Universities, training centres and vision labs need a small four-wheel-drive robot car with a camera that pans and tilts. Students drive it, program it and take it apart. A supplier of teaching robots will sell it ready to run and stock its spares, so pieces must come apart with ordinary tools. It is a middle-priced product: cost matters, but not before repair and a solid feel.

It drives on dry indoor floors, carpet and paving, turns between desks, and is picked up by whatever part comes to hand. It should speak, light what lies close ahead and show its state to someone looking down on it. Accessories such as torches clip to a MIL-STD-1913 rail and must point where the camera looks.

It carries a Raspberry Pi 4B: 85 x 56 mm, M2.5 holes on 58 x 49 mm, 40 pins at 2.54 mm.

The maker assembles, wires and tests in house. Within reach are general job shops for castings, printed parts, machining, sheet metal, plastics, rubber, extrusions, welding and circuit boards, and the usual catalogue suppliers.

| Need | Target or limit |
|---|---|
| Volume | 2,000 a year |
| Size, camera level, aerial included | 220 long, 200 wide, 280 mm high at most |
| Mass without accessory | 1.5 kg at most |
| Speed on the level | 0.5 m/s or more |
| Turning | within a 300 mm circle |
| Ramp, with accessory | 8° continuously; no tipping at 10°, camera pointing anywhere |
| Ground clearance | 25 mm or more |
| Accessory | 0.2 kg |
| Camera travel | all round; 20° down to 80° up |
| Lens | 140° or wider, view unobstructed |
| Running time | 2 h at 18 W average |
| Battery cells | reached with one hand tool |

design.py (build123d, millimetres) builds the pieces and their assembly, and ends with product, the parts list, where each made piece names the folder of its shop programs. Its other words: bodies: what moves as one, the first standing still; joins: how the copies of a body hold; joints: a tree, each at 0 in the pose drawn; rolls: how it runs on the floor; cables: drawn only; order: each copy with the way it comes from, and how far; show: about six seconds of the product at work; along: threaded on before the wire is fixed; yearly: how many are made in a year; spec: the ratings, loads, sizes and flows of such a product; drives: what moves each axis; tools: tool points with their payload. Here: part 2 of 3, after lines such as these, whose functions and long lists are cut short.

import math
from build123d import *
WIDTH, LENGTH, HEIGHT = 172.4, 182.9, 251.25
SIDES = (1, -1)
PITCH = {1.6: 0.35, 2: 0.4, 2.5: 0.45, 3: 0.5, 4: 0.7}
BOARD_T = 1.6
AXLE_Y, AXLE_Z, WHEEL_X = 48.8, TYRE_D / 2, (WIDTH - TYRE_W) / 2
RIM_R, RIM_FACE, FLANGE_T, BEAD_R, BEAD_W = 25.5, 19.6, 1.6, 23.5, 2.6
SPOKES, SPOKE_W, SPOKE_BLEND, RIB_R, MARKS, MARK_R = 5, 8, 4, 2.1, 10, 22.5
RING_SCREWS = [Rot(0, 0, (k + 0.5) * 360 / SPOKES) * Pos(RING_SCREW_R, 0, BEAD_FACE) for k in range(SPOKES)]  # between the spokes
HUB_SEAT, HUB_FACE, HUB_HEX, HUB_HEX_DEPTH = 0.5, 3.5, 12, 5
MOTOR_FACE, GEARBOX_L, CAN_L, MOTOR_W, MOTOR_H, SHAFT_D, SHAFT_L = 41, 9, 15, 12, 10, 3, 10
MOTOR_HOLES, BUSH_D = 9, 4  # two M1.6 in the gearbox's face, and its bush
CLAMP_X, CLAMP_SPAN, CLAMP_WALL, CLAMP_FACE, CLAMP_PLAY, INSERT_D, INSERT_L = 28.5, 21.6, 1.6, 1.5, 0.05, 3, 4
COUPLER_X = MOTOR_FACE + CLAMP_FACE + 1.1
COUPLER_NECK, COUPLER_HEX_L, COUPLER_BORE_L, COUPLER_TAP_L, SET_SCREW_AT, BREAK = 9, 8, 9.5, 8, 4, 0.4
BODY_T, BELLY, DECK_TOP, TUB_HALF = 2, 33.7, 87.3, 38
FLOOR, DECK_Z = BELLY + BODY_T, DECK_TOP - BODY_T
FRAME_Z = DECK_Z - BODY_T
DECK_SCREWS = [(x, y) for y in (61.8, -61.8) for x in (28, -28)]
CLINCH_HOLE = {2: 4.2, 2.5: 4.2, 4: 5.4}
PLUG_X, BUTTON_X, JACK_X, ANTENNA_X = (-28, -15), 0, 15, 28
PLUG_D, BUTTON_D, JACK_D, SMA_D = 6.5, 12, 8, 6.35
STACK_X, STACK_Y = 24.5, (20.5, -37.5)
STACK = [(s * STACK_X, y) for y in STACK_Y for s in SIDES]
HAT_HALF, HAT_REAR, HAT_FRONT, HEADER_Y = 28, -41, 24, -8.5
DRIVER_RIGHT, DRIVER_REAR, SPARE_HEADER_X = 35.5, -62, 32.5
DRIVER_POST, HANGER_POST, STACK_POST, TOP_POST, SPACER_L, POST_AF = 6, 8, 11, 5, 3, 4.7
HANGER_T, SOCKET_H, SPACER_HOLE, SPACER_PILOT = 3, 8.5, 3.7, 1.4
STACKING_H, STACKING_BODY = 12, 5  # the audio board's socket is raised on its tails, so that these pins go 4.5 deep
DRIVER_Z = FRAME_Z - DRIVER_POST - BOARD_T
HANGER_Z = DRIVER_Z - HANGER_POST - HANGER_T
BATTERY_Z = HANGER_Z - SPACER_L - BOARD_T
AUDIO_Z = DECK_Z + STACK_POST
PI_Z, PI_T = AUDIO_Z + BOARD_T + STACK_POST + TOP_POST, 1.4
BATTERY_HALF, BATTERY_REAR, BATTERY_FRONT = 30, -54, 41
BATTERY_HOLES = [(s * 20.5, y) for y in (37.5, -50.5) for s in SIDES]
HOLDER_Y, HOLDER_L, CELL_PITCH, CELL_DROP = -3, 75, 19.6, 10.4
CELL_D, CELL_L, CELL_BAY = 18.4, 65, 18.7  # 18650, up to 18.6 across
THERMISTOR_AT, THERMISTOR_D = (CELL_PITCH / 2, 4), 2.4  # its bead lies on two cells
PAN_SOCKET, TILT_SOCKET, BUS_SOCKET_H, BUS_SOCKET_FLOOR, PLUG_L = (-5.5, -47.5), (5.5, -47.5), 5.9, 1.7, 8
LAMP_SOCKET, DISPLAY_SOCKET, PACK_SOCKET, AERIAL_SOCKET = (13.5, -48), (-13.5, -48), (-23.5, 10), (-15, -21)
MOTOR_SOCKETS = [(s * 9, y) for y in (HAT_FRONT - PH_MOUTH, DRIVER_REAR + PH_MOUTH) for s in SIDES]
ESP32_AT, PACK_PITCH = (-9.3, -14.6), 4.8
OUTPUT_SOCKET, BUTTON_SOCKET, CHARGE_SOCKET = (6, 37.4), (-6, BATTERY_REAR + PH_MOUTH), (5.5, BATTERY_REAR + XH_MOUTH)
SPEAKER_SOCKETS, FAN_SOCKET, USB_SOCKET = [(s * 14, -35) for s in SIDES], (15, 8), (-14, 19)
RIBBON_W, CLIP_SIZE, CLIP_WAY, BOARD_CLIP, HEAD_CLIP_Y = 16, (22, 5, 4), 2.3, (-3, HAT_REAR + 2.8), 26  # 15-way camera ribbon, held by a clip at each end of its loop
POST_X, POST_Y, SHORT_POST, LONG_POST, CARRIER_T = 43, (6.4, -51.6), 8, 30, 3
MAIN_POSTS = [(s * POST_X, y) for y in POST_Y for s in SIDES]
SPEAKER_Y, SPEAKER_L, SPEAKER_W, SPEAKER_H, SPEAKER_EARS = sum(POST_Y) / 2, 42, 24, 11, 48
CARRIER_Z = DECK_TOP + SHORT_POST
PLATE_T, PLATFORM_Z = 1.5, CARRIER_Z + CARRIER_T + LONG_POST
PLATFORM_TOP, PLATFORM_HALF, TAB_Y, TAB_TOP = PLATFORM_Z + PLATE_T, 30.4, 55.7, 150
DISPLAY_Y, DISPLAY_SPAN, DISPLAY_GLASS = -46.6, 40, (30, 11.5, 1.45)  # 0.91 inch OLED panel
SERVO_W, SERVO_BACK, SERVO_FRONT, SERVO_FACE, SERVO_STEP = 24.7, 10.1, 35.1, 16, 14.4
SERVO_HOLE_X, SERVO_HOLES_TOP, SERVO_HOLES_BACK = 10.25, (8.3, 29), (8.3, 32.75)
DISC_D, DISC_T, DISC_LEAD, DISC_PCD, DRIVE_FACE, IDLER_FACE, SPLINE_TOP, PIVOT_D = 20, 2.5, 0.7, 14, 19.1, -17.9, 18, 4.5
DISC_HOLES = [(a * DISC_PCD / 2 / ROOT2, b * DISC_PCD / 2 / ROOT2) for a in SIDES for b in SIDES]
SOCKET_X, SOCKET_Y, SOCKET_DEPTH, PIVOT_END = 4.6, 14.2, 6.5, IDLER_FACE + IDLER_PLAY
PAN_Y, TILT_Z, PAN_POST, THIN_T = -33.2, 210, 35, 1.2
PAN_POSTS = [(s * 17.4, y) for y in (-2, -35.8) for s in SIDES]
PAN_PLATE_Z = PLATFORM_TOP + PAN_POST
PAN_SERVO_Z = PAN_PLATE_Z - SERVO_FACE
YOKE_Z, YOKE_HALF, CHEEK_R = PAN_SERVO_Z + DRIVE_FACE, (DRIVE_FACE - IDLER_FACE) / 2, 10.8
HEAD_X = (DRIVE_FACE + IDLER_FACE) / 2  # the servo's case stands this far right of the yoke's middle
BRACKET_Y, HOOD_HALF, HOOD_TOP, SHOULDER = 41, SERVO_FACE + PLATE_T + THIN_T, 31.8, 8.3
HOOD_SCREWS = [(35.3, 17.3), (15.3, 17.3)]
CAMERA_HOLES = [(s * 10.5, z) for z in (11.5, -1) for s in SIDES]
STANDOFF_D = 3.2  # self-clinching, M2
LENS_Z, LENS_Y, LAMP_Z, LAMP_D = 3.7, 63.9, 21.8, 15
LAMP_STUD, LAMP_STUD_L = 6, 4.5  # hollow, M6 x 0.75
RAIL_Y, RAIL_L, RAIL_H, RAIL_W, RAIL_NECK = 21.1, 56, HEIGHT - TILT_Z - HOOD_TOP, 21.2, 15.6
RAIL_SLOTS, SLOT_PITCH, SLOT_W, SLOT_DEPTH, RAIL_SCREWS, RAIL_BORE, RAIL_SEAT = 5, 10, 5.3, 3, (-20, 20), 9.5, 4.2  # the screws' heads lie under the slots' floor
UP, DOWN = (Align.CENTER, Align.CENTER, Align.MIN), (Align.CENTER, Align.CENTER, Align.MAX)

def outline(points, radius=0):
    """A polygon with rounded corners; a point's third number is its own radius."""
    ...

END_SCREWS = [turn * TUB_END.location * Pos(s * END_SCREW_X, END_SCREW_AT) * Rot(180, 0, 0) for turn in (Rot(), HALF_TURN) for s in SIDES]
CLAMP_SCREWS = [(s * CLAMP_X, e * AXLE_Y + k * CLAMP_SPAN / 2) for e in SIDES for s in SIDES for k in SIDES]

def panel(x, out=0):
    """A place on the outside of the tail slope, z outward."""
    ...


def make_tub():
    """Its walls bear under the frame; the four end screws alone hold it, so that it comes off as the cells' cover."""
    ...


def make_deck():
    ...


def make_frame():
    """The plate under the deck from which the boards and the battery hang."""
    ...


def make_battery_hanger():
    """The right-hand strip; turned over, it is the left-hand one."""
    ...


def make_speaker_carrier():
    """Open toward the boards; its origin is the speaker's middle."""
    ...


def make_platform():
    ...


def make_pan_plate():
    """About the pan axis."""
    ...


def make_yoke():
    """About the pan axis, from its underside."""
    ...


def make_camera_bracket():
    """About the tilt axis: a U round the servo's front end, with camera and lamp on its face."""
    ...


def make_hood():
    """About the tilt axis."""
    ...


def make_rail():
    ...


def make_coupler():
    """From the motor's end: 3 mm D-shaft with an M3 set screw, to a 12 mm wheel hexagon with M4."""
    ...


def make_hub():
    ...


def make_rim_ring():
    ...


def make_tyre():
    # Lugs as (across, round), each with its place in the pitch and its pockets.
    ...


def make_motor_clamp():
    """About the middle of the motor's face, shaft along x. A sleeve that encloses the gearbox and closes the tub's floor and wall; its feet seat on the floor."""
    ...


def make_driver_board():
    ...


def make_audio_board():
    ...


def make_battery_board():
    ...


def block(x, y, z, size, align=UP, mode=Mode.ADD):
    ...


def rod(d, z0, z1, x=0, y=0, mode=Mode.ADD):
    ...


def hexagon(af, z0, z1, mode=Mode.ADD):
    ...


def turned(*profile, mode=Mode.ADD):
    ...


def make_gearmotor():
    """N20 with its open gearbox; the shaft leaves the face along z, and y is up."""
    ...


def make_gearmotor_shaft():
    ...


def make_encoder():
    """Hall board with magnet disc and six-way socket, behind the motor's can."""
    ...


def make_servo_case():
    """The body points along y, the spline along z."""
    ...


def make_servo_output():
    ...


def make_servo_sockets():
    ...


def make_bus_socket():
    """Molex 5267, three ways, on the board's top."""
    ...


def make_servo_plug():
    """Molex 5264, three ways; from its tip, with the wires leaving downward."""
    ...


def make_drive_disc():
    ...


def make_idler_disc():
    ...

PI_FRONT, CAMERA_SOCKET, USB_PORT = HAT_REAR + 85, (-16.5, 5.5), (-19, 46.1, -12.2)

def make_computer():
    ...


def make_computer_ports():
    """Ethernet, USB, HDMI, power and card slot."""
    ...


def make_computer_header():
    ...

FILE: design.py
def make_computer_sockets():
    with BuildPart() as sockets:
        for x, y in (CAMERA_SOCKET, (0, HAT_REAR + 3)):
            block(x, y, 0, (21, 2.6, 5.5), DOWN)
            block(x, y, -4.3, (22.4, 3.4, 1.2), DOWN)
    return sockets.part


def make_cooler():
    """Finned sink with a 25 mm fan, from the processor's lid downward."""
    with BuildPart() as cooler:
        block(0, 0, 0, (30, 30, 1.2), DOWN)
        with Locations((0, 0, -1.2)), GridLocations(4.1, 0, 8, 1):
            Box(1.2, 30, 2, align=DOWN)
        block(0, 0, -3.2, (25, 25, 5), DOWN)
        rod(23, -3.2, -8.2, mode=Mode.SUBTRACT)
        rod(10, -3.2, -7.9)
        with Locations((0, 0, -5.6)), PolarLocations(7.7, 7):
            Box(6.6, 4, 0.6, rotation=(35, 0, 0))
    return cooler.part


def header_socket(height, body, depth):
    """2 x 20 at 2.54 for 0.64 pins; z = 0 is the board's underside."""
    with BuildPart() as header:
        block(0, 0, BOARD_T + height, (5, 50.8, body), DOWN)
        with Locations((0, 0, BOARD_T + height)), GridLocations(2.54, 2.54, 2, 20):
            Box(0.66, 0.66, depth, align=DOWN, mode=Mode.SUBTRACT)
    return header.part


def make_stacking_header():
    return header_socket(STACKING_H, STACKING_BODY, STACKING_BODY - 0.2)


def make_stacking_tails():
    """The raised socket's bare tails, in the spacer that stands on the board."""
    with BuildPart() as tails:
        block(0, 0, BOARD_T, (5, 50.8, 1))
        with Locations((0, 0, BOARD_T)), GridLocations(2.54, 2.54, 2, 20):
            Box(0.64, 0.64, STACKING_H - STACKING_BODY, align=UP)
    return tails.part


def make_driver_socket():
    return header_socket(SOCKET_H, SOCKET_H, 6)


def make_header_riser():
    """Under the audio board: the stacking header's long tails in their spacer, which go 5 deep into the driver board's socket."""
    gap = AUDIO_Z - DRIVER_Z - BOARD_T - SOCKET_H
    with BuildPart() as riser:
        Box(5, 50.8, gap - 0.4, align=DOWN)
        with GridLocations(2.54, 2.54, 2, 20):
            Box(0.64, 0.64, gap + 5, align=DOWN)
    return riser.part


def make_cell_holder():
    """For three 18650 cells, hanging from z = 0."""
    with BuildPart() as holder:
        Box(3 * CELL_PITCH + 1, HOLDER_L, 15, align=DOWN)
        for k in (-1, 0, 1):
            with Locations((k * CELL_PITCH, 0, -CELL_DROP)):
                Cylinder(CELL_BAY / 2, CELL_L, rotation=(90, 0, 0), mode=Mode.SUBTRACT)
        block(0, 0, -CELL_DROP + 2, (4 * CELL_PITCH, 30, 10), DOWN, Mode.SUBTRACT)
        rod(THERMISTOR_D + 1, 0, -CELL_DROP, THERMISTOR_AT[0], THERMISTOR_AT[1] - HOLDER_Y, Mode.SUBTRACT)
    return holder.part


def make_thermistor():
    """A bead on two leads, hanging from z = 0 into the hollow between two cells."""
    drop = CELL_DROP - math.sqrt(((CELL_D + THERMISTOR_D) / 2) ** 2 - (CELL_PITCH / 2) ** 2)
    with BuildPart() as thermistor:
        with Locations((0, 0, -drop)):
            Sphere(THERMISTOR_D / 2)
        block(0, 0, 0, (0.8, 2, drop), DOWN)
    return thermistor.part


def make_ribbon_clip():
    """Stuck on by its base; the ribbon and a thin lead slide in under its sprung bar from the side."""
    with BuildPart() as clip:
        Box(*CLIP_SIZE, align=UP)
        block(1.5, 0, CLIP_WAY, (*CLIP_SIZE[:2], 1), Align.CENTER, Mode.SUBTRACT)
    return clip.part


def make_cell():
    with BuildPart() as cell:
        turned((0, 0), (8.8, 0), (CELL_D / 2, 0.5), (CELL_D / 2, 63.3), (8.8, 63.8), (3.3, 63.8), (3.3, CELL_L), (0, CELL_L))
    return cell.part


def make_speaker():
    """Closed box with its port on the outer side; z = 0 is the top of its ears."""
    with BuildPart() as speaker:
        with BuildSketch(Plane.XY.offset(-5)):
            RectangleRounded(SPEAKER_W, SPEAKER_L, 1.2)
        extrude(amount=SPEAKER_H)
        with BuildSketch():
            SlotOverall(SPEAKER_EARS + 4.6, 4.6, rotation=90)
            with Locations((0, SPEAKER_EARS / 2), (0, -SPEAKER_EARS / 2)):
                Circle(2.2 / 2, mode=Mode.SUBTRACT)
        extrude(amount=-1.4)
        block(SPEAKER_W / 2, 0, 4, (4, 33, 1.2), mode=Mode.SUBTRACT)
    return speaker.part


def make_display():
    """z = 0 is the board's top."""
    with BuildPart() as display:
        with BuildSketch():
            RectangleRounded(DISPLAY_SPAN + 5, DISPLAY_GLASS[1] + 2, 1.5)
            with Locations((DISPLAY_SPAN / 2, 0), (-DISPLAY_SPAN / 2, 0)):
                Circle(2.2 / 2, mode=Mode.SUBTRACT)
        extrude(amount=-1.2)
    return display.part


def make_display_glass():
    with BuildPart() as glass:
        Box(*DISPLAY_GLASS, align=UP)
    return glass.part


def make_display_socket():
    with BuildPart() as socket:
        block(0, 0, -1.2, (12, 7.6, 5.2), DOWN)
        block(-6, 0, -2, (3, 6, 3.4), DOWN, Mode.SUBTRACT)
    return socket.part


def make_camera():
    """Board, holder and M12 lens; z is the line of sight from the board's back, y is up from the tilt axis."""
    reach = LENS_Y - BRACKET_Y - SPACER_L
    with BuildPart() as camera:
        with BuildSketch():
            with Locations((0, 1.5)):
                RectangleRounded(25, 24, 1.5)
            with Locations(*CAMERA_HOLES):
                Circle(2.2 / 2, mode=Mode.SUBTRACT)
        extrude(amount=1.2)
        block(0, LENS_Z, 1.2, (15, 15, 3.5))
        with Locations((0, LENS_Z)):
            add(Solid.revolve((Plane.XZ * outline([(0, 1.2), (7, 1.2), (7, 11), (5.4, 11), (5.4, reach - 3.2), (6.7, reach - 3.2), (6.7, reach - 0.4), (6.3, reach), (4.6, reach), (4, reach - 1), (0, reach - 1)])).face(), 360, Axis.Z))
    return camera.part


def make_camera_lens():
    with BuildPart() as lens:
        turned((0, -1), (3.9, -1), (3.9, -0.9), (2.2, -0.2, 5), (0, -0.1))
    return lens.part


def make_camera_socket():
    with BuildPart() as socket:
        block(0, -7.8, 1.2, (20.5, 5.4, 2.6))
        block(0, -9.9, 1.2, (22, 1.2, 3))
    return socket.part


def make_lamp():
    """LED in a reflector cup; z = 0 is its back, and its leads leave through the stud."""
    with BuildPart() as lamp:
        turned((0, -1), (1.5, -1), (1.5, -LAMP_STUD_L), (LAMP_STUD / 2, -LAMP_STUD_L), (LAMP_STUD / 2, 0), (5.6, 0), (5.6, 5), (LAMP_D / 2, 8), (LAMP_D / 2, 15), (6, 15), (6, 13), (0, 13))
    return lamp.part


def make_lamp_lens():
    with BuildPart() as lens:
        turned((0, 13), (6, 13), (6, 14.2), (3, 15.4, 8), (0, 15.5))
    return lens.part


def make_power_button():
    with BuildPart() as button:
        turned((0, -12.5), (5, -12.5), (5, -10), (BUTTON_D / 2, -10), (BUTTON_D / 2, 0), (6.9, 0), (6.9, 0.8), (5.9, 1.7), (4.7, 1.7), (4.7, 1.2), (4.4, 1.2), (4.4, 1.9), (0, 1.9))
        for s in SIDES:
            block(s * 2.5, 0, -12.5, (0.5, 2, 3), DOWN)
    return button.part


def make_charge_socket():
    with BuildPart() as jack:
        turned((0, -9), (3.25, -9), (3.25, -8), (JACK_D / 2, -8), (JACK_D / 2, 0), (5, 0), (5, 1.6), (4.6, 2), (2.85, 2), (2.85, -7), (1, -7), (1, 0.5), (0, 1))
        for s in SIDES:
            block(s * 2.2, 0, -9, (0.5, 2, 4), DOWN)
    return jack.part


def make_antenna_socket():
    """SMA bulkhead, 1/4-36; z = 0 is the panel's outside."""
    with BuildPart() as socket:
        rod(SMA_D, -BODY_T, 8)
        hexagon(8, -BODY_T - 2, -BODY_T)
        rod(3, -BODY_T - 8, -BODY_T - 2)
    return socket.part


def make_antenna():
    with BuildPart() as antenna:
        turned((SMA_D / 2, 3.4), (4.6, 3.4), (4.6, 9), (3.6, 32, 2), (0, 32), (0, 8), (SMA_D / 2, 8))
    return antenna.part


def make_antenna_collar():
    with BuildPart() as collar:
        turned((SMA_D / 2 + 0.1, 2), (4.2, 2), (4.2, 3.4), (SMA_D / 2 + 0.1, 3.4))
    return collar.part


def make_blanking_plug():
    with BuildPart() as plug:
        r = PLUG_D / 2
        turned((0, -BODY_T - 2), (r - 0.4, -BODY_T - 2), (r + 0.4, -BODY_T - 0.3), (r, -BODY_T), (r, 0), (4.1, 0), (4.1, 0.3), (2.2, 1.3, 6), (0, 1.4))
    return plug.part


def make_usb_plug():
    """USB-A with a low head; y = 0 is the port's mouth."""
    with BuildPart() as plug:
        block(0, -4.5, 0, (12.3, 9, 4.75), Align.CENTER)
        block(0, 3, 0, (14, 6, 7), Align.CENTER)
    return plug.part


# ---------------------------------------------------------------- fasteners: a screw bears on z = 0 and points down, a nut or post stands on z = 0

def shank(d, length):
    turned((0, 0), (d / 2, 0), (d / 2, -length + 0.12 * d), (0.38 * d, -length), (0, -length))


def cross(d, top, depth):
    for size in ((1.1 * d, 0.25 * d, depth), (0.25 * d, 1.1 * d, depth)):
        block(0, 0, top, size, DOWN, Mode.SUBTRACT)


def socket_screw(d, length):
    head, key = {2: (3.8, 1.5), 2.5: (4.5, 2), 3: (5.5, 2.5)}[d]
    with BuildPart() as screw:
        turned((0, 0), (head / 2, 0), (head / 2, 0.9 * d), (head / 2 - 0.08 * d, d), (0, d))
        hexagon(key, 0.45 * d, d, Mode.SUBTRACT)
        shank(d, length)
    return screw.part


def button_screw(length):
    with BuildPart() as screw:
        turned((0, 0), (3.8, 0), (3.8, 0.4), (3, 1.7, 2), (1.55, 2.2), (0, 2.2))
        hexagon(2.5, 0.9, 2.2, Mode.SUBTRACT)
        shank(4, length)
    return screw.part


def low_screw(d, length, head, height):
    with BuildPart() as screw:
        turned((0, 0), (head / 2, 0), (head / 2, height, 0.3), (0, height))
        shank(d, length)
        cross(d, height, 0.6)
    return screw.part


def countersunk_screw(d, length):
    with BuildPart() as screw:
        turned((0, 0), (0.95 * d, 0), (d / 2, -0.45 * d), (0, -0.45 * d))
        shank(d, length)
        cross(d, 0, 0.6)
    return screw.part


def set_screw(d, length):
    with BuildPart() as screw:
        shank(d, length)
        hexagon(d / 2, -0.4 * d, 0, Mode.SUBTRACT)
    return screw.part


def nut(d, af, height):
    with BuildPart() as part:
        hexagon(af, 0, height)
        turned((d / 2, 0), (af / 2, 0), (0.6 * af, 0.058 * af), (0.6 * af, height - 0.058 * af), (af / 2, height), (d / 2, height), mode=Mode.INTERSECT)
    return part.part


def clinch_nut(d, across, height):
    with BuildPart() as part:
        turned((d / 2, -0.9), (CLINCH_HOLE[d] / 2, -0.9), (CLINCH_HOLE[d] / 2, 0), (across / 2, 0), (across / 2, height), (d / 2, height))
    return part.part


def tapped_depth(length):
    return min(length - 1, 6)


def post(length, stud=0, round_d=0):
    """M2.5 standoff: tapped at the top, and with a stud or tapped below."""
    with BuildPart() as part:
        rod(round_d, 0, length) if round_d else hexagon(POST_AF, 0, length)
        rod(2.5, length - tapped_depth(length), length, mode=Mode.SUBTRACT)
        shank(2.5, stud) if stud else rod(2.5, 0, tapped_depth(length), mode=Mode.SUBTRACT)
    return part.part


def bush(bore, across, z0, z1):
    with BuildPart() as part:
        turned((bore / 2, z0), (across / 2, z0), (across / 2, z1), (bore / 2, z1))
    return part.part


def solder_spacer():
    """Tapped M2.5; it stands on the board, with a pilot in the board's hole."""
    with BuildPart() as part:
        rod(5.1, 0, SPACER_L)
        rod(SPACER_HOLE - 0.1, -SPACER_PILOT, 0)
        Hole(2.5 / 2)
    return part.part


# ---------------------------------------------------------------- places

FLIP = Rot(180, 0, 0)
CORNERS = [(s, e) for e in SIDES for s in SIDES]  # front right, front left, rear right, rear left
WHEELS = [Plane((s * WHEEL_X, e * AXLE_Y, AXLE_Z), (0, -s, 0), (s, 0, 0)).location for s, e in CORNERS]
MOTORS = [Plane((s * MOTOR_FACE, e * AXLE_Y, AXLE_Z), (0, s, 0), (s, 0, 0)).location for s, e in CORNERS]
CLAMPS = [Pos(s * MOTOR_FACE, e * AXLE_Y, AXLE_Z) * Rot(0, 0, 90 - 90 * s) for s, e in CORNERS]
COUPLERS = [m * Pos(0, 0, COUPLER_X - MOTOR_FACE) for m in MOTORS]
SPEAKERS = [Pos(s * POST_X, SPEAKER_Y, CARRIER_Z) * Rot(0, 0, 90 - 90 * s) for s in SIDES]
EARS = [p * Pos(0, e * SPEAKER_EARS / 2) for p in SPEAKERS for e in SIDES]
DRIVER_TOP, BATTERY_TOP, AUDIO_TOP = DRIVER_Z + BOARD_T, BATTERY_Z + BOARD_T, AUDIO_Z + BOARD_T
BUS_SOCKETS = [Pos(x, y, DRIVER_TOP) for x, y in (PAN_SOCKET, TILT_SOCKET)]
DISPLAY = Pos(0, DISPLAY_Y, PLATFORM_Z)
PI = Pos(0, 0, PI_Z)
HEAD = Pos(HEAD_X, PAN_Y, TILT_Z)
PAN_SERVO, TILT_SERVO = Pos(0, PAN_Y, PAN_SERVO_Z), HEAD * Rot(0, -90, 0)
SERVOS = [PAN_SERVO, TILT_SERVO]
FORWARD = Plane((0, 0, 0), (-1, 0, 0), (0, 1, 0)).location
CAMERA = HEAD * Pos(0, BRACKET_Y + SPACER_L, 0) * FORWARD
LAMP = HEAD * Pos(0, BRACKET_Y, LAMP_Z) * FORWARD
RAIL = HEAD * Pos(0, RAIL_Y, HOOD_TOP)
BRACKET_SCREWS = [*[(SERVO_HOLE_X, y) for y in SERVO_HOLES_TOP], (-SERVO_HOLE_X, SERVO_HOLES_TOP[1])], [*[(SERVO_HOLE_X, y) for y in SERVO_HOLES_BACK], (-SERVO_HOLE_X, SERVO_HOLES_BACK[1])]


def at(points, z, turn=Rot()):
    return [Pos(x, y, z) * turn for x, y in points]


if __name__ == "__main__":
    tyre, hub, ring, coupler, clamp = make_tyre(), make_hub(), make_rim_ring(), make_coupler(), make_motor_clamp()
    motor, shaft, encoder, hanger, cell = make_gearmotor(), make_gearmotor_shaft(), make_encoder(), make_battery_hanger(), make_cell()
    carrier, speaker, plug = make_speaker_carrier(), make_speaker(), make_blanking_plug()
    case, output, sockets, servo_plug, disc = make_servo_case(), make_servo_output(), make_servo_sockets(), make_servo_plug(), make_drive_disc()
    m2_nut, flat_screw, servo_screw = nut(2, 4, 1.6), low_screw(2.5, 5, 4.6, 0.8), low_screw(2, 6, 3.4, 1.2)
    disc_screw, centre_screw, hood_screw = socket_screw(3, 4), socket_screw(3, 6), countersunk_screw(2, 4)
    assembly = Compound(children=[
        make_tub(),  # Tub-1
        *[p * clinch_nut(2.5, 6.3, 1.5) for p in at(DECK_SCREWS, FRAME_Z, FLIP)],  # Frame nut
        *[p * motor for p in MOTORS],  # Gearmotor
        *[p * shaft for p in MOTORS],  # Gearmotor shaft
        *[p * encoder for p in MOTORS],  # Encoder
        *[p * clamp for p in CLAMPS],  # Motor clamp
        *[p * Pos(s * MOTOR_HOLES / 2, 0, CLAMP_FACE) * low_screw(1.6, 3, 3.2, 0.7) for p in MOTORS for s in SIDES],  # Motor screw
        *[p * bush(2, INSERT_D, -INSERT_L, 0) for p in at(CLAMP_SCREWS, FLOOR, FLIP)],  # Clamp insert
        *[p * low_screw(2, 6, 4, 0.7) for p in at(CLAMP_SCREWS, BELLY, FLIP)],  # Clamp screw
        *[p * coupler for p in COUPLERS],  # Coupler
        *[p * Pos(0, SHAFT_D / 2 - 0.5 + 3, SET_SCREW_AT) * Rot(-90, 0, 0) * set_screw(3, 3) for p in COUPLERS],  # Set screw
        *[p * hub for p in WHEELS],  # Hub
        *[p * Rot(0, 0, -4) * tyre for p in WHEELS],  # Tyre
        *[p * ring for p in WHEELS],  # Rim ring
        *[p * q * bush(2, INSERT_D, -INSERT_L, 0) for p in WHEELS for q in RING_SCREWS],  # Ring insert
        *[p * q * Pos(0, 0, FLANGE_T) * low_screw(2, 6, 4, 0.7) for p in WHEELS for q in RING_SCREWS],  # Ring screw
        *[p * Pos(0, 0, HUB_FACE) * button_screw(8) for p in WHEELS],  # Wheel screw
        Pos(0, 0, FRAME_Z) * make_frame(),  # Frame-1
        *[p * post(STACK_POST, 6) for z in (DECK_Z, AUDIO_Z + BOARD_T) for p in at(STACK, z)],  # Brass post
        *[p * post(DRIVER_POST, 6) for p in at(STACK, DRIVER_Z + BOARD_T)],  # Driver post
        Pos(0, 0, DRIVER_Z) * make_driver_board(),  # Driver board-1
        Pos(STACK_X, HEADER_Y, DRIVER_Z) * make_driver_socket(),  # Driver socket-1
        *[p * make_bus_socket() for p in BUS_SOCKETS],  # Bus socket
        *[p * post(HANGER_POST) for p in at(STACK, HANGER_Z + HANGER_T)],  # Hanger post
        Pos(0, 0, HANGER_Z) * hanger,  # Battery hanger-1
        Pos(0, 0, HANGER_Z + HANGER_T) * Rot(0, 180, 0) * hanger,  # Battery hanger-2
        *[p * low_screw(2.5, 6, 4.6, 0.8) for p in at(STACK, HANGER_Z, FLIP)],  # Hanger screw
        *[p * solder_spacer() for p in at(BATTERY_HOLES, BATTERY_TOP)],  # Battery spacer
        Pos(0, 0, BATTERY_Z) * make_battery_board(),  # Battery board-1
        *[p * low_screw(2.5, 6, 4.6, 0.8) for p in at(BATTERY_HOLES, HANGER_Z + HANGER_T)],  # Battery screw
        Pos(0, HOLDER_Y, BATTERY_Z) * make_cell_holder(),  # Cell holder-1
        Pos(*THERMISTOR_AT, BATTERY_Z) * make_thermistor(),  # Thermistor-1
        *[Pos(k * CELL_PITCH, HOLDER_Y, BATTERY_Z - CELL_DROP) * Rot(90 if k else -90, 0, 0) * Pos(0, 0, -CELL_L / 2) * cell for k in (-1, 0, 1)],  # Cell
        make_deck(),  # Deck-1
        *[p * socket_screw(2.5, 6) for p in at(DECK_SCREWS, DECK_TOP)],  # Deck screw
        *[p * Pos(0, 0, -2 * BODY_T) * FLIP * clinch_nut(2.5, 6.3, 1.5) for p in END_SCREWS],  # Deck nut
        *[p * socket_screw(2.5, 6) for p in END_SCREWS],  # End screw

        *[panel(x) * plug for x in PLUG_X],  # Blanking plug
        panel(BUTTON_X) * make_power_button(),  # Power button-1
        panel(BUTTON_X, -BODY_T) * FLIP * Rot(0, 0, 30) * nut(BUTTON_D, 14, 2.2),  # Button nut-1
        panel(JACK_X) * make_charge_socket(),  # Charge socket-1
        panel(JACK_X, -BODY_T) * FLIP * Rot(0, 0, 30) * nut(JACK_D, 10, 2),  # Socket nut-1
        panel(ANTENNA_X) * make_antenna_socket(),  # Antenna socket-1
        panel(ANTENNA_X) * nut(SMA_D, 8, 1.8),  # Antenna nut-1
        panel(ANTENNA_X) * make_antenna(),  # Antenna-1
        panel(ANTENNA_X) * make_antenna_collar(),  # Antenna collar-1
        Pos(0, 0, AUDIO_Z) * make_audio_board(),  # Audio board-1
        Pos(STACK_X, HEADER_Y, AUDIO_Z) * make_stacking_header(),  # Stacking header-1
        Pos(STACK_X, HEADER_Y, AUDIO_Z) * make_stacking_tails(),  # Stacking tails-1
        Pos(STACK_X, HEADER_Y, AUDIO_Z) * make_header_riser(),  # Header riser-1
        *[p * make_ribbon_clip() for p in (Pos(*BOARD_CLIP, AUDIO_TOP), HEAD * Pos(0, HEAD_CLIP_Y, SERVO_W / 2))],  # Ribbon clip
        *[p * post(TOP_POST, 5) for p in at(STACK, PI_Z - TOP_POST)],  # Top post
        PI * make_computer(),  # Computer-1
        PI * make_computer_ports(),  # Computer ports-1
        PI * make_computer_header(),  # Computer header-1
        PI * make_computer_sockets(),  # Computer sockets-1
        PI * Pos(4.5, -14, -2.4) * make_cooler(),  # Cooler-1
        PI * Pos(USB_PORT) * make_usb_plug(),  # USB plug-1
        *[p * low_screw(2.5, 4, 4.6, 0.8) for p in at(STACK, PI_Z + PI_T)],  # Computer screw
        *[p * post(SHORT_POST, 3) for p in at(MAIN_POSTS, DECK_TOP)],  # Short post
        *[p * carrier for p in SPEAKERS],  # Speaker carrier
        *[p * speaker for p in SPEAKERS],  # Speaker
        *[p * Pos(0, 0, CARRIER_T) * socket_screw(2, 8) for p in EARS],  # Speaker screw
        *[p * Pos(0, 0, -1.4) * FLIP * m2_nut for p in EARS],  # Speaker nut
        *[p * post(LONG_POST, 7) for p in at(MAIN_POSTS, CARRIER_Z + CARRIER_T)],  # Long post
        Pos(0, 0, PLATFORM_Z) * make_platform(),  # Platform-1
        *[p * flat_screw for p in at(MAIN_POSTS, PLATFORM_TOP)],  # Platform screw
        DISPLAY * make_display(),  # Display-1
        DISPLAY * make_display_glass(),  # Display glass-1
        DISPLAY * make_display_socket(),  # Display socket-1
        *[DISPLAY * Pos(s * DISPLAY_SPAN / 2, 0, PLATE_T) * low_screw(2, 5, 4, 0.7) for s in SIDES],  # Display screw
        *[DISPLAY * Pos(s * DISPLAY_SPAN / 2, 0, -1.2) * FLIP * m2_nut for s in SIDES],  # Display nut
        *[p * post(PAN_POST, round_d=5) for p in at(PAN_POSTS, PLATFORM_TOP)],  # Pan post
        *[p * flat_screw for p in at(PAN_POSTS, PAN_PLATE_Z + PLATE_T) + at(PAN_POSTS, PLATFORM_Z, FLIP)],  # Pan post screw
        Pos(0, PAN_Y, PAN_PLATE_Z) * make_pan_plate(),  # Pan plate-1
        *[p * case for p in SERVOS],  # Servo case
        *[p * output for p in SERVOS],  # Servo output
        *[p * sockets for p in SERVOS],  # Servo sockets
        *[p * Pos(-SOCKET_X, SOCKET_Y, SOCKET_DEPTH - SERVO_FACE) * servo_plug for p in SERVOS],  # Servo plug
        *[p * Pos(0, 0, BUS_SOCKET_FLOOR) * FLIP * servo_plug for p in BUS_SOCKETS],  # Servo plug
        *[p * disc for p in SERVOS],  # Drive disc
        TILT_SERVO * make_idler_disc(),  # Idler disc-1
        *[p * Pos(0, 0, DRIVE_FACE) * centre_screw for p in SERVOS],  # Centre screw
        TILT_SERVO * Pos(0, 0, PIVOT_END) * FLIP * centre_screw,  # Centre screw-3
        *[PAN_SERVO * Pos(s * SERVO_HOLE_X, y, SERVO_FACE + PLATE_T) * servo_screw for y in SERVO_HOLES_TOP for s in SIDES],  # Servo screw
        *[TILT_SERVO * p * servo_screw for p in at(BRACKET_SCREWS[0], SERVO_FACE + PLATE_T) + at(BRACKET_SCREWS[1], -SERVO_FACE - PLATE_T, FLIP)],  # Servo screw
        Pos(0, PAN_Y, YOKE_Z) * make_yoke(),  # Yoke-1
        *[servo * p * disc_screw for servo in SERVOS for p in at(DISC_HOLES, DRIVE_FACE + THIN_T)],  # Disc screw
        *[TILT_SERVO * p * disc_screw for p in at(DISC_HOLES, IDLER_FACE - THIN_T, FLIP)],  # Disc screw
        HEAD * make_camera_bracket(),  # Camera bracket-1
        *[HEAD * Pos(s * SERVO_FACE, y, z) * Rot(0, -90 * s, 0) * clinch_nut(2, 6.3, 1.5) for s in SIDES for y, z in HOOD_SCREWS],  # Bracket nut
        *[CAMERA * p * bush(2, STANDOFF_D, 0, PLATE_T + SPACER_L) for p in at(CAMERA_HOLES, -SPACER_L - PLATE_T)],  # Camera spacer
        CAMERA * make_camera(),  # Camera-1
        CAMERA * Pos(0, LENS_Z, LENS_Y - BRACKET_Y - SPACER_L) * make_camera_lens(),  # Camera lens-1
        CAMERA * make_camera_socket(),  # Camera socket-1
        *[CAMERA * p * low_screw(2, 5, 3.4, 1.2) for p in at(CAMERA_HOLES, 1.2)],  # Camera screw
        LAMP * make_lamp(),  # Lamp-1
        LAMP * make_lamp_lens(),  # Lamp lens-1
        LAMP * Pos(0, 0, -PLATE_T) * FLIP * nut(LAMP_STUD, 8, 2.4),  # Lamp nut-1
        HEAD * make_hood(),  # Hood-1
        *[HEAD * Pos(s * HOOD_HALF, y, z) * Rot(0, 90 * s, 0) * hood_screw for s in SIDES for y, z in HOOD_SCREWS],  # Hood screw
        *[RAIL * Pos(0, y, -THIN_T) * FLIP * clinch_nut(4, 7.9, 2) for y in RAIL_SCREWS],  # Hood nut
        RAIL * make_rail(),  # Rail-1
        *[RAIL * Pos(0, y, RAIL_SEAT) * button_screw(8) for y in RAIL_SCREWS],  # Rail screw
    ])


# ---------------------------------------------------------------- the product

def copies(name, *numbers):
    """copies("Nut", 4) is Nut-1 to Nut-4; copies("Nut", 5, 8) is Nut-5 to Nut-8."""
    first, last = numbers if len(numbers) == 2 else (1, numbers[0])
    return [f"{name}-{k}" for k in range(first, last + 1)]


def on_wheel(name, k):
    """The ring's inserts or screws on wheel k."""
    return copies(name, SPOKES * (k - 1) + 1, SPOKES * k)


def thread(male, d, z0, z1, x=0, y=0, pitch=None):
    return {"male": male, "d": d, "pitch": pitch or PITCH[d], "from": [x, y, z0], "to": [x, y, z1]}


def made(folder, material, finish, **more):
    return {"folder": folder, "material": material, "finish": finish, **more}


def bought(name, finish, material, grams, **more):
    return {"bought": name, "finish": finish, "material": material, "grams": grams, **more}


def standard(name, finish="blackened steel"):
    return {"bought": name, "finish": finish}


def small_screw(kind, d, length, start=0):
    return bought(f"{kind} M{d}x{length}, cross recess", "blackened steel", "steel", round(0.006 * d * d * (length + 2 - start), 2), threads=[thread(True, d, -start, -length)])


def standoff(length, stud, finish, material="brass", kind="hexagon"):
    below = thread(True, 2.5, 0, -stud) if stud else thread(False, 2.5, 0, tapped_depth(length))
    threads = [thread(False, 2.5, length, length - tapped_depth(length)), below] if stud or length > 12 else [thread(False, 2.5, length, 0)]
    return bought(f"{kind} standoff M2.5x{length}" + (f"+{stud}" if stud else ""), finish, material, round(length * (0.15 if material == "brass" else 0.05), 1), threads=threads)


def put(names, way, travel):
    return {"put": [names] if isinstance(names, str) else names, "from": list(way), "travel": travel}


def along(place):
    return [round(v, 4) for v in Plane(place).z_dir]


ABOVE, BELOW, RIGHT, LEFT, FRONT, REAR = (0, 0, 1), (0, 0, -1), (1, 0, 0), (-1, 0, 0), (0, 1, 0), (0, -1, 0)
OUT, IN = along(panel(0)), along(panel(0) * FLIP)
WHEEL_NAMES = ["front right wheel", "front left wheel", "rear right wheel", "rear left wheel"]
SHEET, GREY, BLACK = "aluminium 5052-H32", "#3b3c40 anodised aluminium", "#161618 plastic"
N20 = "N20 gear motor 12 V 1.5 W, 100:1, 200 rpm, with Hall encoder"
SERVO = "ST3215-HS serial bus servo 12 V, 20 kg cm, 106 rpm"
COMPUTER, OLED = "Raspberry Pi 4B 4 GB, 5 V 7 W", "OLED display module 0.91 inch, I2C, 3.3 V"
RAISED_SOCKET = f"elevated stacking header 2x20, 2.54 mm, {STACKING_H} high"
CAMERA_MODULE, SPOT, AERIAL = "camera module 5 MP, 160 degree M12 lens, 3.3 V", "LED spot lamp 12 V 1 W", "stub antenna 2.4 GHz, SMA"


def lead(d, finish, *way, shift=(0, 0, 0)):
    """A cable through (point, direction) pairs on the chassis, or (body, point, direction)."""
    stops = [stop if len(stop) == 3 else ("chassis", *stop) for stop in way]
    return {"d": d, "finish": finish, "through": [[body, [round(v, 2) for v in Vector(point) + Vector(shift)], list(heading)] for body, point, heading in stops]}


def on_head(x, y, z, heading):
    return "head", (HEAD_X + x, PAN_Y + y, TILT_Z + z), heading


def pair(d, *way):
    """Plus and minus through (point, direction, offset): the red lead lies the offset before each point, the black one beyond it."""
    return [lead(d, finish, *[(Vector(point) - Vector(offset) * s, heading) for point, heading, offset in way]) for s, finish in zip(SIDES, ("red rubber", "black rubber"))]


ENCODER_X, ENCODER_Z = MOTOR_FACE - GEARBOX_L - CAN_L - 4, AXLE_Z + 11.4
HEAD_WAY, BOARD_WAY, PLUG_TOP = SERVO_W / 2 + CLIP_WAY, AUDIO_TOP + CLIP_WAY, DRIVER_TOP + BUS_SOCKET_FLOOR + PLUG_L
PLUG_OUT = SERVO_FACE - SOCKET_DEPTH + PLUG_L
# The head's leads have their slack in the open. Between their ends or clips, ribbon, lamp lead and tilt lead are 214, 224 and 206 long, and the ends of pan and tilt ask 208, 216 and 198;
RIBBON = [on_head(0, 46.7, -10, BELOW), on_head(0, 43.4, -13.4, REAR), on_head(0, 40.6, -13.4, REAR), on_head(0, 37.3, -10, ABOVE), on_head(0, 37.3, HEAD_WAY - 3.4, ABOVE), on_head(0, 33.9, HEAD_WAY, REAR),
          on_head(0, HEAD_CLIP_Y - 3, HEAD_WAY, REAR), on_head(0, 18, 20.5, (0, -0.3, 1)), on_head(0, 11, 26, REAR), on_head(0, -4, 19, (0, -1, -0.5)), on_head(0, -23, 8.5, (0, -1, -0.85)),
          ((0, -85, 148), BELOW), ((0, -72, 104), (0, 1, -0.9)), ((BOARD_CLIP[0], BOARD_CLIP[1] - 3, BOARD_WAY), FRONT), ((BOARD_CLIP[0], BOARD_CLIP[1] + 3, BOARD_WAY), FRONT),
          ((CAMERA_SOCKET[0], CAMERA_SOCKET[1] - 4, PI_Z - 12.5), FRONT), ((*CAMERA_SOCKET, PI_Z - 8.5), ABOVE), ((*CAMERA_SOCKET, PI_Z - 5.5), ABOVE)]
LAMP_LEAD = [on_head(0, BRACKET_Y - 1, LAMP_Z, REAR), on_head(0, 36.3, LAMP_Z, REAR), on_head(4.5, 32.7, 18.3, (1, -0.2, -0.8)), on_head(9.2, HEAD_CLIP_Y + 3, HEAD_WAY, REAR),
             on_head(9.2, HEAD_CLIP_Y - 3, HEAD_WAY, REAR), on_head(9.6, 18, 20.5, (0, -0.3, 1)), on_head(9.6, 11, 26, REAR), on_head(9.4, -4, 19.5, (0, -1, -0.4)), ((13, -83, 170), BELOW),
             ((9, -61, 105), (0, 1, -0.7)), ((14.5, -47, 103), (1, 0.8, 0)), ((20.5, -48, 98), (0, -0.4, -1)), ((*LAMP_SOCKET, DRIVER_TOP + 8), BELOW)]
TILT_LEAD = [on_head(PLUG_OUT - 0.3, SOCKET_Y, -SOCKET_X, RIGHT), on_head(26, SOCKET_Y + 1, -14, (0.1, 0, -1)), ("yoke", (20, -16.5, 181), (-0.9, 0, -1)), ("yoke", (11.5, -24, 174.5), (0, -1, -0.2)),
             ("yoke", (12, -43, 172.5), (0.1, -1, -0.15)), ((21, -73, 143), BELOW), ((14, -55, 104), (0, 1, -2.2)), ((15.5, -54.5, 94.5), (0, -0.3, -1)), ((8, -60, 89.3), LEFT),
             ((-1.5, -57, 91.5), (-0.4, 1, 0.7)), ((1, -50, 94.6), (1, 0.7, 0)), ((*TILT_SOCKET, PLUG_TOP - 0.3), BELOW)]
PAN_LEAD = [((-SOCKET_X, PAN_Y + SOCKET_Y, PAN_SERVO_Z - PLUG_OUT + 0.3), BELOW), ((-8, -26, 120), (-0.5, -1, 0)), ((-15, -39, 119.5), (-0.3, -1, 0)), ((-17.5, -46, 108), BELOW),
            ((-12, -46, 95), (1, 0, -0.4)), ((*PAN_SOCKET, PLUG_TOP - 0.3), BELOW)]
# A six-wire motor lead on the right, from its socket through a loop in nose or tail, which lets the tub drop by 40 to be unplugged at the encoders
MOTOR_LEADS = [[((MOTOR_SOCKETS[0][0], HAT_FRONT - 1, DRIVER_TOP + 2.4), FRONT), ((22, 47, 78), (0.6, 1, -0.2)), ((28, 66, 68), (0, 1, -0.7)), ((17.5, 76.5, 60), (-1, 0, -0.35)), ((8, 66, 54.5), (-0.1, -1, -0.35)),
                ((ENCODER_X, AXLE_Y + 5, ENCODER_Z - 1.9), (0, -1, -0.4))],
               [((MOTOR_SOCKETS[2][0], DRIVER_REAR + 1, DRIVER_TOP + 2.4), REAR), ((8.5, -70, 72), (0, -0.35, -1)), ((11, -75.5, 63), (0.55, -0.5, -0.8)), ((22, -80, 60), RIGHT), ((32, -70.5, 59.5), (0, 1, -0.2)),
                ((24, -61, 54.5), (-1, 0.25, -0.5)), ((ENCODER_X, -AXLE_Y - 5, ENCODER_Z - 1.9), (-0.5, 1, -0.3))]]
CABLES = [
    *[lead(1, "#1d1d1f plastic", *RIBBON, shift=(k - (RIBBON_W - 1) / 2, 0, 0)) for k in range(RIBBON_W)],
    *[lead(0.8, "black rubber", *LAMP_LEAD, shift=(s * 0.4, 0, 0)) for s in SIDES],
    *[lead(1.2, "black rubber", *TILT_LEAD, shift=(k * 0.9, k * 0.8, 0)) for k in (-1, 0, 1)],
    *[lead(1.2, "black rubber", *PAN_LEAD, shift=(k * 1.2, 0, 0)) for k in (-1, 0, 1)],
    *[lead(2.4, "black rubber", *[((s * x, y, z), (s * u, v, w)) for (x, y, z), (u, v, w) in way]) for way in MOTOR_LEADS for s in SIDES],
    # pack lead, 0.75 mm2: soldered through the driver board, with its XT30 plug on the battery board, under the deck's front opening
    *pair(2, ((*PACK_SOCKET, DRIVER_TOP), ABOVE, (0, PACK_PITCH / 2, 0)), ((-14.5, 12.5, 87.6), (1, 0.3, 0), (-0.4, 1.1, 0)), ((-3, 18, 88), (1, 0.9, 0), (-0.2, 0.3, 1.2)), ((3.5, 28, 87), (0.35, 1, -0.3), (0.9, 0, 0.9)),
          ((*OUTPUT_SOCKET, BATTERY_TOP + 9), BELOW, (2.5, 0, 0))),
    # button and charge socket to the rear edge of the battery board
    *pair(1.2, (panel(BUTTON_X, -15.5).position, IN, (2.5, 0, 0)), ((2, -64, 55), BELOW, (0.5, 0.5, 0)), ((-3.5, -64, 49.3), LEFT, (0, 0.7, 0)), ((-9, -64, 55), ABOVE, (0.5, 0.5, 0)),
          ((BUTTON_SOCKET[0], BATTERY_REAR + 1, BATTERY_TOP + 2.4), FRONT, (1, 0, 0))),
    *pair(1.4, (panel(JACK_X, -13).position, IN, (2.2, 0, 0)), ((18, -66, 55), BELOW, (0.5, 0.6, 0)), ((11.5, -66, 48.5), LEFT, (0, 0.8, 0)), ((5, -65, 55), ABOVE, (0.5, 0.6, 0)),
          ((CHARGE_SOCKET[0], BATTERY_REAR + 1, BATTERY_TOP + 3), FRONT, (1.25, 0, 0))),
    # antenna, display, speakers, fan, audio
    lead(1.1, "black rubber", (panel(ANTENNA_X, -10).position, IN), ((23.3, -64.3, 66.2), (-1, 0.3, 0.3)), ((19.5, -65.5, 74.5), ABOVE), ((19.5, -59, 80.5), FRONT), ((19, -43, 81), FRONT), ((8, -34, 84), (-1, 0.3, 0)),
         ((*AERIAL_SOCKET, DRIVER_TOP + 4), (-0.7, 1, -0.4))),
    lead(1.8, "black rubber", ((-4.5, DISPLAY_Y, PLATFORM_Z - 3.7), LEFT), ((-15, -51, 112), BELOW), ((*DISPLAY_SOCKET, DRIVER_TOP + 8), BELOW)),
    *[lead(1.6, "black rubber", ((s * (POST_X - SPEAKER_W / 2), -42, 92.5), (-s, -0.6, 0)), ((s * 19.5, -45.5, 93), (-s, 0, 0)), ((x, y - 5, AUDIO_Z - 2.5), FRONT)) for s, (x, y) in zip(SIDES, SPEAKER_SOCKETS)],
    lead(1.2, "black rubber", ((10, -1.5, PI_Z - 8), FRONT), ((1, 11, 103), FRONT), ((8, 19, 103.5), RIGHT), ((FAN_SOCKET[0], 12.5, 105), REAR), ((*FAN_SOCKET, AUDIO_TOP + 3), BELOW)),
    lead(2.4, "black rubber", ((USB_PORT[0], USB_PORT[1] + 3, PI_Z + USB_PORT[2] - 3.5), BELOW), ((-17.5, 39.8, 89.2), (0.2, -1, 0)), ((USB_SOCKET[0], HAT_FRONT + 1, AUDIO_Z - 1.8), REAR)),
]

product = {
    "name": "Four-wheel-drive rover with pan-tilt camera",
    "yearly": 2000,
    "pieces": {
        "Tub": made("tub", SHEET, GREY),
        "Deck": made("deck", SHEET, GREY, threads=[thread(False, 2.5, DECK_TOP, DECK_Z, x, y) for x, y in MAIN_POSTS]),
        "Frame": made("frame", SHEET, GREY),
        "Battery hanger": made("battery_hanger", SHEET, GREY),
        "Speaker carrier": made("speaker_carrier", SHEET, GREY),
        "Platform": made("platform", SHEET, GREY),
        "Pan plate": made("pan_plate", SHEET, GREY),
        "Yoke": made("yoke", SHEET, GREY),
        "Camera bracket": made("camera_bracket", SHEET, GREY),
        "Hood": made("hood", SHEET, GREY),
        "Rail": made("rail", "aluminium 6063-T6", "#252528 anodised aluminium"),
        "Coupler": made("coupler", "brass C360", "brass"),
        "Hub": made("hub", "PA6", BLACK),
        "Rim ring": made("rim_ring", "PA6", "#77777b plastic"),
        "Tyre": made("tyre", "rubber NR", "black rubber"),
        "Motor clamp": made("motor_clamp", "PA6-GF30", BLACK),
        "Driver board": made("driver_board", "FR4", BLACK),
        "Audio board": made("audio_board", "FR4", BLACK),
        "Battery board": made("battery_board", "FR4", BLACK),
        "Gearmotor": bought(N20, "steel", "steel", 9.5, threads=[thread(False, 1.6, 0, -1.2, s * MOTOR_HOLES / 2) for s in SIDES]),
        "Gearmotor shaft": bought(N20, "steel", "steel", 0.7),
        "Encoder": bought(N20, BLACK, "FR4", 2),
        "Servo case": bought(SERVO, "#202022 plastic", "PA6-GF30", 58, threads=[thread(False, 3, PIVOT_END, PIVOT_END + 7),
                             *[thread(False, 2, e * SERVO_FACE, e * (SERVO_FACE - 5), s * SERVO_HOLE_X, y) for e, holes in zip(SIDES, (SERVO_HOLES_TOP, SERVO_HOLES_BACK)) for y in holes for s in SIDES]]),
        "Servo output": bought(SERVO, "steel", "steel", 5, threads=[thread(False, 3, SPLINE_TOP, SPLINE_TOP - 6)]),
        "Servo sockets": bought(SERVO, "#e6d5ae plastic", "PA6", 1),
        "Servo plug": bought("Molex 5264 plug, 3 ways", "white plastic", "PA6", 0.3),
        "Bus socket": bought("Molex 5267 header, 3 ways", "white plastic", "PA6", 0.4),
        "Drive disc": bought("servo disc 25T, 4 x M3 on 14", "aluminium", "aluminium", 2.2, threads=[thread(False, 3, DRIVE_FACE, DRIVE_FACE - DISC_T, x, y) for x, y in DISC_HOLES]),
        "Idler disc": bought("servo idler disc, 4 x M3 on 14", "aluminium", "aluminium", 2, threads=[thread(False, 3, IDLER_FACE, IDLER_FACE + DISC_T, x, y) for x, y in DISC_HOLES]),
        "Computer": bought(COMPUTER, "#2f7d4a plastic", "FR4", 24),
        "Computer ports": bought(COMPUTER, "nickel", "steel", 18),
        "Computer header": bought(COMPUTER, "nickel", "brass", 4),
        "Computer sockets": bought(COMPUTER, "#d9b877 plastic", "PA6", 1),
        "Cooler": bought("heat sink 30 mm with fan 5 V 0.5 W and adhesive thermal pad", "#1c1c1e anodised aluminium", "aluminium", 12),
        "Stacking header": bought(RAISED_SOCKET, BLACK, "PA6", 2),
        "Stacking tails": bought(RAISED_SOCKET, "nickel", "brass", 2),
        "Driver socket": bought("pin socket 2x20, 2.54 mm", BLACK, "PA6", 3),
        "Header riser": bought("header riser 2x20, 2.54 mm", BLACK, "PA6", 4),
        "USB plug": bought("USB-A plug of the audio lead", BLACK, "PVC", 3),
        "Cell holder": bought("holder for 3 x 18650 with spring contacts and solder pins", BLACK, "PA6", 18),
        "Cell": {**standard("CELL 18650", "#3d6fb5 plastic"), "grams": 46},
        "Thermistor": bought("NTC bead thermistor 100k, B 3950, with leads", BLACK, "PA6", 0.05),
        "Ribbon clip": bought("self-adhesive flat cable clip, 20 mm", BLACK, "PA6", 0.4),
        "Speaker": bought("box speaker 8 ohm 2 W", "#29292c plastic", "ABS", 11),
        "Display": bought(OLED, "#1d2a44 plastic", "FR4", 2),
        "Display glass": bought(OLED, "#221a4a plastic", "glass", 1),
        "Display socket": bought(OLED, "#d9b877 plastic", "PA6", 0.5),
        "Camera": bought(CAMERA_MODULE, BLACK, "FR4", 12),
        "Camera lens": bought(CAMERA_MODULE, "#3a3f6a plastic", "glass", 0.08),
        "Camera socket": bought(CAMERA_MODULE, "#ece4cf plastic", "PA6", 0.5),
        "Lamp": bought(SPOT, "#8a8a8c anodised aluminium", "aluminium", 5, threads=[thread(True, LAMP_STUD, 0, -LAMP_STUD_L, pitch=0.75)]),
        "Lamp nut": bought("panel nut M6x0.75", "nickel", "brass", 0.5, threads=[thread(False, LAMP_STUD, 0, 2.4, pitch=0.75)]),
        "Lamp lens": bought(SPOT, "#d8cf4a plastic", "acrylic", 0.5),
        "Power button": bought("latching push button switch 12 mm, 12 V 3 A", "stainless steel", "stainless steel", 7, threads=[thread(True, BUTTON_D, 0, -10, pitch=0.75)]),
        "Button nut": bought("panel nut M12x0.75", "nickel", "brass", 1, threads=[thread(False, BUTTON_D, 0, 2.2, pitch=0.75)]),
        "Charge socket": standard("JACK 5.5x2.1", "chrome"),
        "Socket nut": bought("panel nut M8x1", "nickel", "brass", 0.6, threads=[thread(False, JACK_D, 0, 2, pitch=1)]),
        "Antenna socket": bought("SMA bulkhead socket with U.FL lead", "gold", "brass", 3, threads=[thread(True, SMA_D, -BODY_T, 8, pitch=0.706)]),
        "Antenna nut": bought("SMA panel nut 1/4-36", "gold", "brass", 0.4, threads=[thread(False, SMA_D, 0, 1.8, pitch=0.706)]),
        "Antenna": bought(AERIAL, "#232325 plastic", "ABS", 3, threads=[thread(False, SMA_D, 3.4, 8, pitch=0.706)]),
        "Antenna collar": bought(AERIAL, "gold", "brass", 0.25),
        "Blanking plug": bought("blanking plug 6.5 mm", "black rubber", "rubber", 0.2),
        "Brass post": standoff(STACK_POST, 6, "brass"),
        "Driver post": standoff(DRIVER_POST, 6, "nickel"),
        "Hanger post": standoff(HANGER_POST, 0, "nickel"),
        "Top post": standoff(TOP_POST, 5, "nickel"),
        "Short post": standoff(SHORT_POST, 3, "nickel"),
        "Long post": standoff(LONG_POST, 7, "nickel"),
        "Pan post": standoff(PAN_POST, 0, "chrome", "aluminium", "round"),
        "Battery spacer": bought("solder-in threaded spacer M2.5x3", "nickel", "steel", 0.4, threads=[thread(False, 2.5, SPACER_L, -SPACER_PILOT)]),
        "Camera spacer": bought("self-clinching standoff M2x4.5", "zinc steel", "steel", 0.2, threads=[thread(False, 2, PLATE_T + SPACER_L, 0)]),
        **{name: standard(f"INSERT M2x{INSERT_L}", "brass") for name in ("Clamp insert", "Ring insert")},
        **{name: standard("CLINCH M2.5", "zinc steel") for name in ("Frame nut", "Deck nut")},
        "Bracket nut": bought("self-clinching nut M2", "zinc steel", "steel", 0.4, threads=[thread(False, 2, 1.5, -0.9)]),
        "Hood nut": standard("CLINCH M4"),
        **{name: standard("ISO4762 M2.5x6") for name in ("Deck screw", "End screw")},
        "Speaker screw": standard("ISO4762 M2x8"),
        "Disc screw": standard("ISO4762 M3x4"),
        "Centre screw": standard("ISO4762 M3x6"),
        "Set screw": standard("ISO4026 M3x3"),
        "Wheel screw": standard("ISO7380 M4x8"),
        "Rail screw": standard("ISO7380 M4x8"),
        **{name: standard("ISO4032 M2") for name in ("Speaker nut", "Display nut")},
        **{name: small_screw("wafer head screw", 2.5, 5) for name in ("Platform screw", "Pan post screw")},
        "Computer screw": small_screw("wafer head screw", 2.5, 4),
        **{name: small_screw("wafer head screw", 2.5, 6) for name in ("Hanger screw", "Battery screw")},
        "Motor screw": small_screw("wafer head screw", 1.6, 3),
        **{name: small_screw("wafer head screw", 2, 6) for name in ("Clamp screw", "Ring screw")},
        "Display screw": small_screw("wafer head screw", 2, 5),
        "Servo screw": small_screw("small pan head screw", 2, 6),
        "Camera screw": small_screw("small pan head screw", 2, 5),
        "Hood screw": small_screw("ISO 7046 countersunk screw", 2, 4, 0.9),
    },
    "bodies": {
        "chassis": ["Tub-1"],
        **{name: [*[f"{piece}-{k}" for piece in ("Gearmotor shaft", "Coupler", "Set screw", "Hub", "Tyre", "Rim ring", "Wheel screw")], *on_wheel("Ring insert", k), *on_wheel("Ring screw", k)]
           for k, name in enumerate(WHEEL_NAMES, 1)},
        "yoke": ["Yoke-1", "Idler disc-1", *copies("Servo output", 2), *copies("Drive disc", 2), *copies("Centre screw", 2), *copies("Disc screw", 12)],
        "head": ["Servo case-2", "Servo sockets-2", "Servo plug-2", "Centre screw-3", *copies("Servo screw", 5, 10), "Camera bracket-1", *copies("Camera spacer", 4), "Camera-1", "Camera lens-1", "Camera socket-1",
                 *copies("Camera screw", 4), "Ribbon clip-2", *copies("Bracket nut", 4), "Lamp-1", "Lamp lens-1", "Lamp nut-1", "Hood-1", *copies("Hood screw", 4), *copies("Hood nut", 2), "Rail-1", *copies("Rail screw", 2)],
    },
    "joins": [
        # The sheet flows into a groove of each clinch nut or standoff, the hot plastic into an insert's knurl; they are drawn plain, size on size
        *[[name, sheet, "press"] for nuts, count, sheet in (("Frame nut", 4, "Frame-1"), ("Deck nut", 4, "Deck-1"), ("Bracket nut", 4, "Camera bracket-1"), ("Camera spacer", 4, "Camera bracket-1"), ("Hood nut", 2, "Hood-1"))
          for name in copies(nuts, count)],
        *[[name, f"Motor clamp-{k}", "press"] for k in range(1, 5) for name in copies("Clamp insert", 2 * k - 1, 2 * k)],
        *[[name, f"Hub-{k}", "press"] for k in range(1, 5) for name in on_wheel("Ring insert", k)],
        # The tyre's beads are stretched over the hub, and the screwed ring keeps them there; it is drawn unstretched
        *[[f"Tyre-{k}", f"Hub-{k}", "snap"] for k in range(1, 5)],
        ["Ribbon clip-1", "Audio board-1", "glue"],
        ["Ribbon clip-2", "Servo case-2", "glue"],
        *[[name, "Battery board-1", "solder"] for name in copies("Battery spacer", 4)],
        *[[name, "Deck-1", "snap"] for name in copies("Blanking plug", 2)],
        *[[name, "Cell holder-1", "snap"] for name in copies("Cell", 3)],
        # Soldered by pins through the board, which aren't drawn
        ["Cell holder-1", "Battery board-1", "solder"],
        ["Thermistor-1", "Battery board-1", "solder"],
        *[[name, "Driver board-1", "solder"] for name in ("Driver socket-1", *copies("Bus socket", 2))],
        ["Stacking tails-1", "Audio board-1", "solder"],
        ["Header riser-1", "Audio board-1", "solder"],
        ["Cooler-1", "Computer-1", "glue"],
        # Camera and lamp are bought with these three in place, however their makers fix them
        ["Camera lens-1", "Camera-1", "glue"],
        ["Lamp lens-1", "Lamp-1", "glue"],
        ["Camera socket-1", "Camera-1", "solder"],
        # These plugs hold by their contact springs and pull out by hand; they are drawn 0.05 tight
        ["USB plug-1", "Computer ports-1", "press"],
        *[[plug, socket, "press"] for plug, socket in zip(copies("Servo plug", 4), copies("Servo sockets", 2) + copies("Bus socket", 2))],
    ],
    "joints": [
        *[{"name": name, "type": "hinge", "on": "chassis", "moves": name, "at": [s * MOTOR_FACE, e * AXLE_Y, AXLE_Z], "axis": [-1, 0, 0]} for name, (s, e) in zip(WHEEL_NAMES, CORNERS)],
        {"name": "pan", "type": "hinge", "on": "chassis", "moves": "yoke", "at": [0, PAN_Y, YOKE_Z], "axis": [0, 0, 1], "range": [-180, 180]},
        {"name": "tilt", "type": "hinge", "on": "yoke", "moves": "head", "at": [0, PAN_Y, TILT_Z], "axis": [1, 0, 0], "range": [-30, 90]},
    ],
    "drives": [
        # Four of them pull 3 N for good, which is a slope of 13 degrees without payload or 11 with it, and 15 N at stall; steeper slopes are short-time duty.
        # With 0.2 kg on the rail it tips backward at 21 degrees, or 16 with the head turned back or up: the loaded limits are a slope of 15 degrees, or 2.5 m/s2 on the level. The controller holds starts and stops to 0.7 m/s2, which suits slopes too.
        # Turning on the spot is short-time duty too: about 0.06 N m a wheel; with the payload on a floor that grips, the rear wheels take 0.11 and at times all they have, and a quarter turn lasts 4.5 s.
        *[{"joint": name, "by": [f"Gearmotor-{k}", f"Gearmotor shaft-{k}"], "rated": 0.03, "peak": 0.15, "speed": 930} for k, name in enumerate(WHEEL_NAMES, 1)],
        # 20 kg cm at stall and 106 rpm; a third of the stall torque is taken as the lasting one. The firmware limits the tilt servo to 0.4 N m, for fingers' sake.
        *[{"joint": name, "by": [f"Servo case-{k}", f"Servo output-{k}"], "rated": rated, "peak": peak, "speed": 636} for k, (name, rated, peak) in enumerate((("pan", 0.65, 1.96), ("tilt", 0.4, 0.4)), 1)],
    ],
    "tools": [{"on": "Rail-1", "at": [HEAD_X, PAN_Y + RAIL_Y, HEIGHT], "payload_kg": 0.2}],

    "rolls": {"along": [0, 1, 0], "wheels": [[name, f"Tyre-{k}"] for k, name in enumerate(WHEEL_NAMES, 1)]},
    # Rails: the pack gives 11.1 V (12.6 V full), 3.4 Ah, through its protection, a 10 A fuse and the battery board's switch transistor, which the power button works: off, it cuts every drive.
    #   With every motor and servo at stall it gives 9.7 A. The charge socket feeds the pack with 12.6 V, 2 A through a 3 A fuse and an ideal diode; each cell has a balancer, and the thermistor stops the charge at 45 C and everything at 58 C.
    #   The driver board makes 5 V, 5 A: 3 A for the computer with camera and fan, 1.5 A for the audio board, and 0.5 A at 3.3 V for its logic, the encoders and the display.
    # Each wheel motor (0.75 A at stall) has one bridge of a TB6612 (1.2 A, 3.2 A peak), which stands by until the firmware runs; its six-wire lead also carries the encoder's supply and two phases to the ESP32.
    # Both servos (2.4 A each at stall) hang on one three-wire bus at pack voltage, each on its own socket of the driver board with a 2.6 A resettable fuse, and return their encoders' angles on it. Nothing has a brake.
    # The lamp (12 V, 0.1 A) has a 0.2 A resettable fuse and a low-side switch; the display is on I2C; the camera's ribbon and the audio board's USB lead go to the computer, which reaches the ESP32 through the 40-pin header.
    # The fan and both speakers plug into the audio board, the antenna lead into the ESP32 module.
    # Leads end in keyed plugs, but for the soldered pack lead and the antenna's snap-on; only the plugs of the servo leads and at the computer are drawn
    "cables": CABLES,
    # The upper body is built first; the cells go in last, and the tub with its wheels closes them in.
    "order": [
        {"put": ["Deck-1"]},
        *[put(name, along(place * FLIP), 6) for name, place in zip(copies("Deck nut", 4), END_SCREWS)],
        put(copies("Blanking plug", 2), OUT, 10),
        put("Power button-1", OUT, 22),
        put("Button nut-1", IN, 20),
        put("Charge socket-1", OUT, 18),
        put("Socket nut-1", IN, 15),
        put("Antenna socket-1", IN, 15),
        put("Antenna nut-1", OUT, 12),
        put(["Antenna-1", "Antenna collar-1"], OUT, 10),
        {"group": "driver", "steps": [{"put": ["Driver board-1"]}, put(["Driver socket-1", *copies("Bus socket", 2)], ABOVE, 10)]},
        {"group": "frame", "steps": [{"put": ["Frame-1"]}, put(copies("Frame nut", 4), BELOW, 6)]},
        *[{"group": f"hanger {k}", "steps": [{"put": [f"Battery hanger-{k}"]}, put([f"Hanger post-{k}", f"Hanger post-{k + 2}"], ABOVE, 10), put([f"Hanger screw-{k}", f"Hanger screw-{k + 2}"], BELOW, 10)]} for k in (1, 2)],
        # The motor leads are plugged into the driver board before the stack goes into the deck.
        {"group": "stack", "steps": [
            {"put": ["Battery board-1"]},
            put(copies("Battery spacer", 4), ABOVE, 6),
            put("Cell holder-1", BELOW, 10),
            put("Thermistor-1", BELOW, 20),
            *[put(f"@hanger {k}", ABOVE, 10) for k in (1, 2)],
            put(copies("Battery screw", 4), ABOVE, 15),
            put("@driver", ABOVE, 20),
            put(copies("Driver post", 4), ABOVE, 15),
            put("@frame", ABOVE, 15),
            put(copies("Brass post", 4), ABOVE, 10)]},
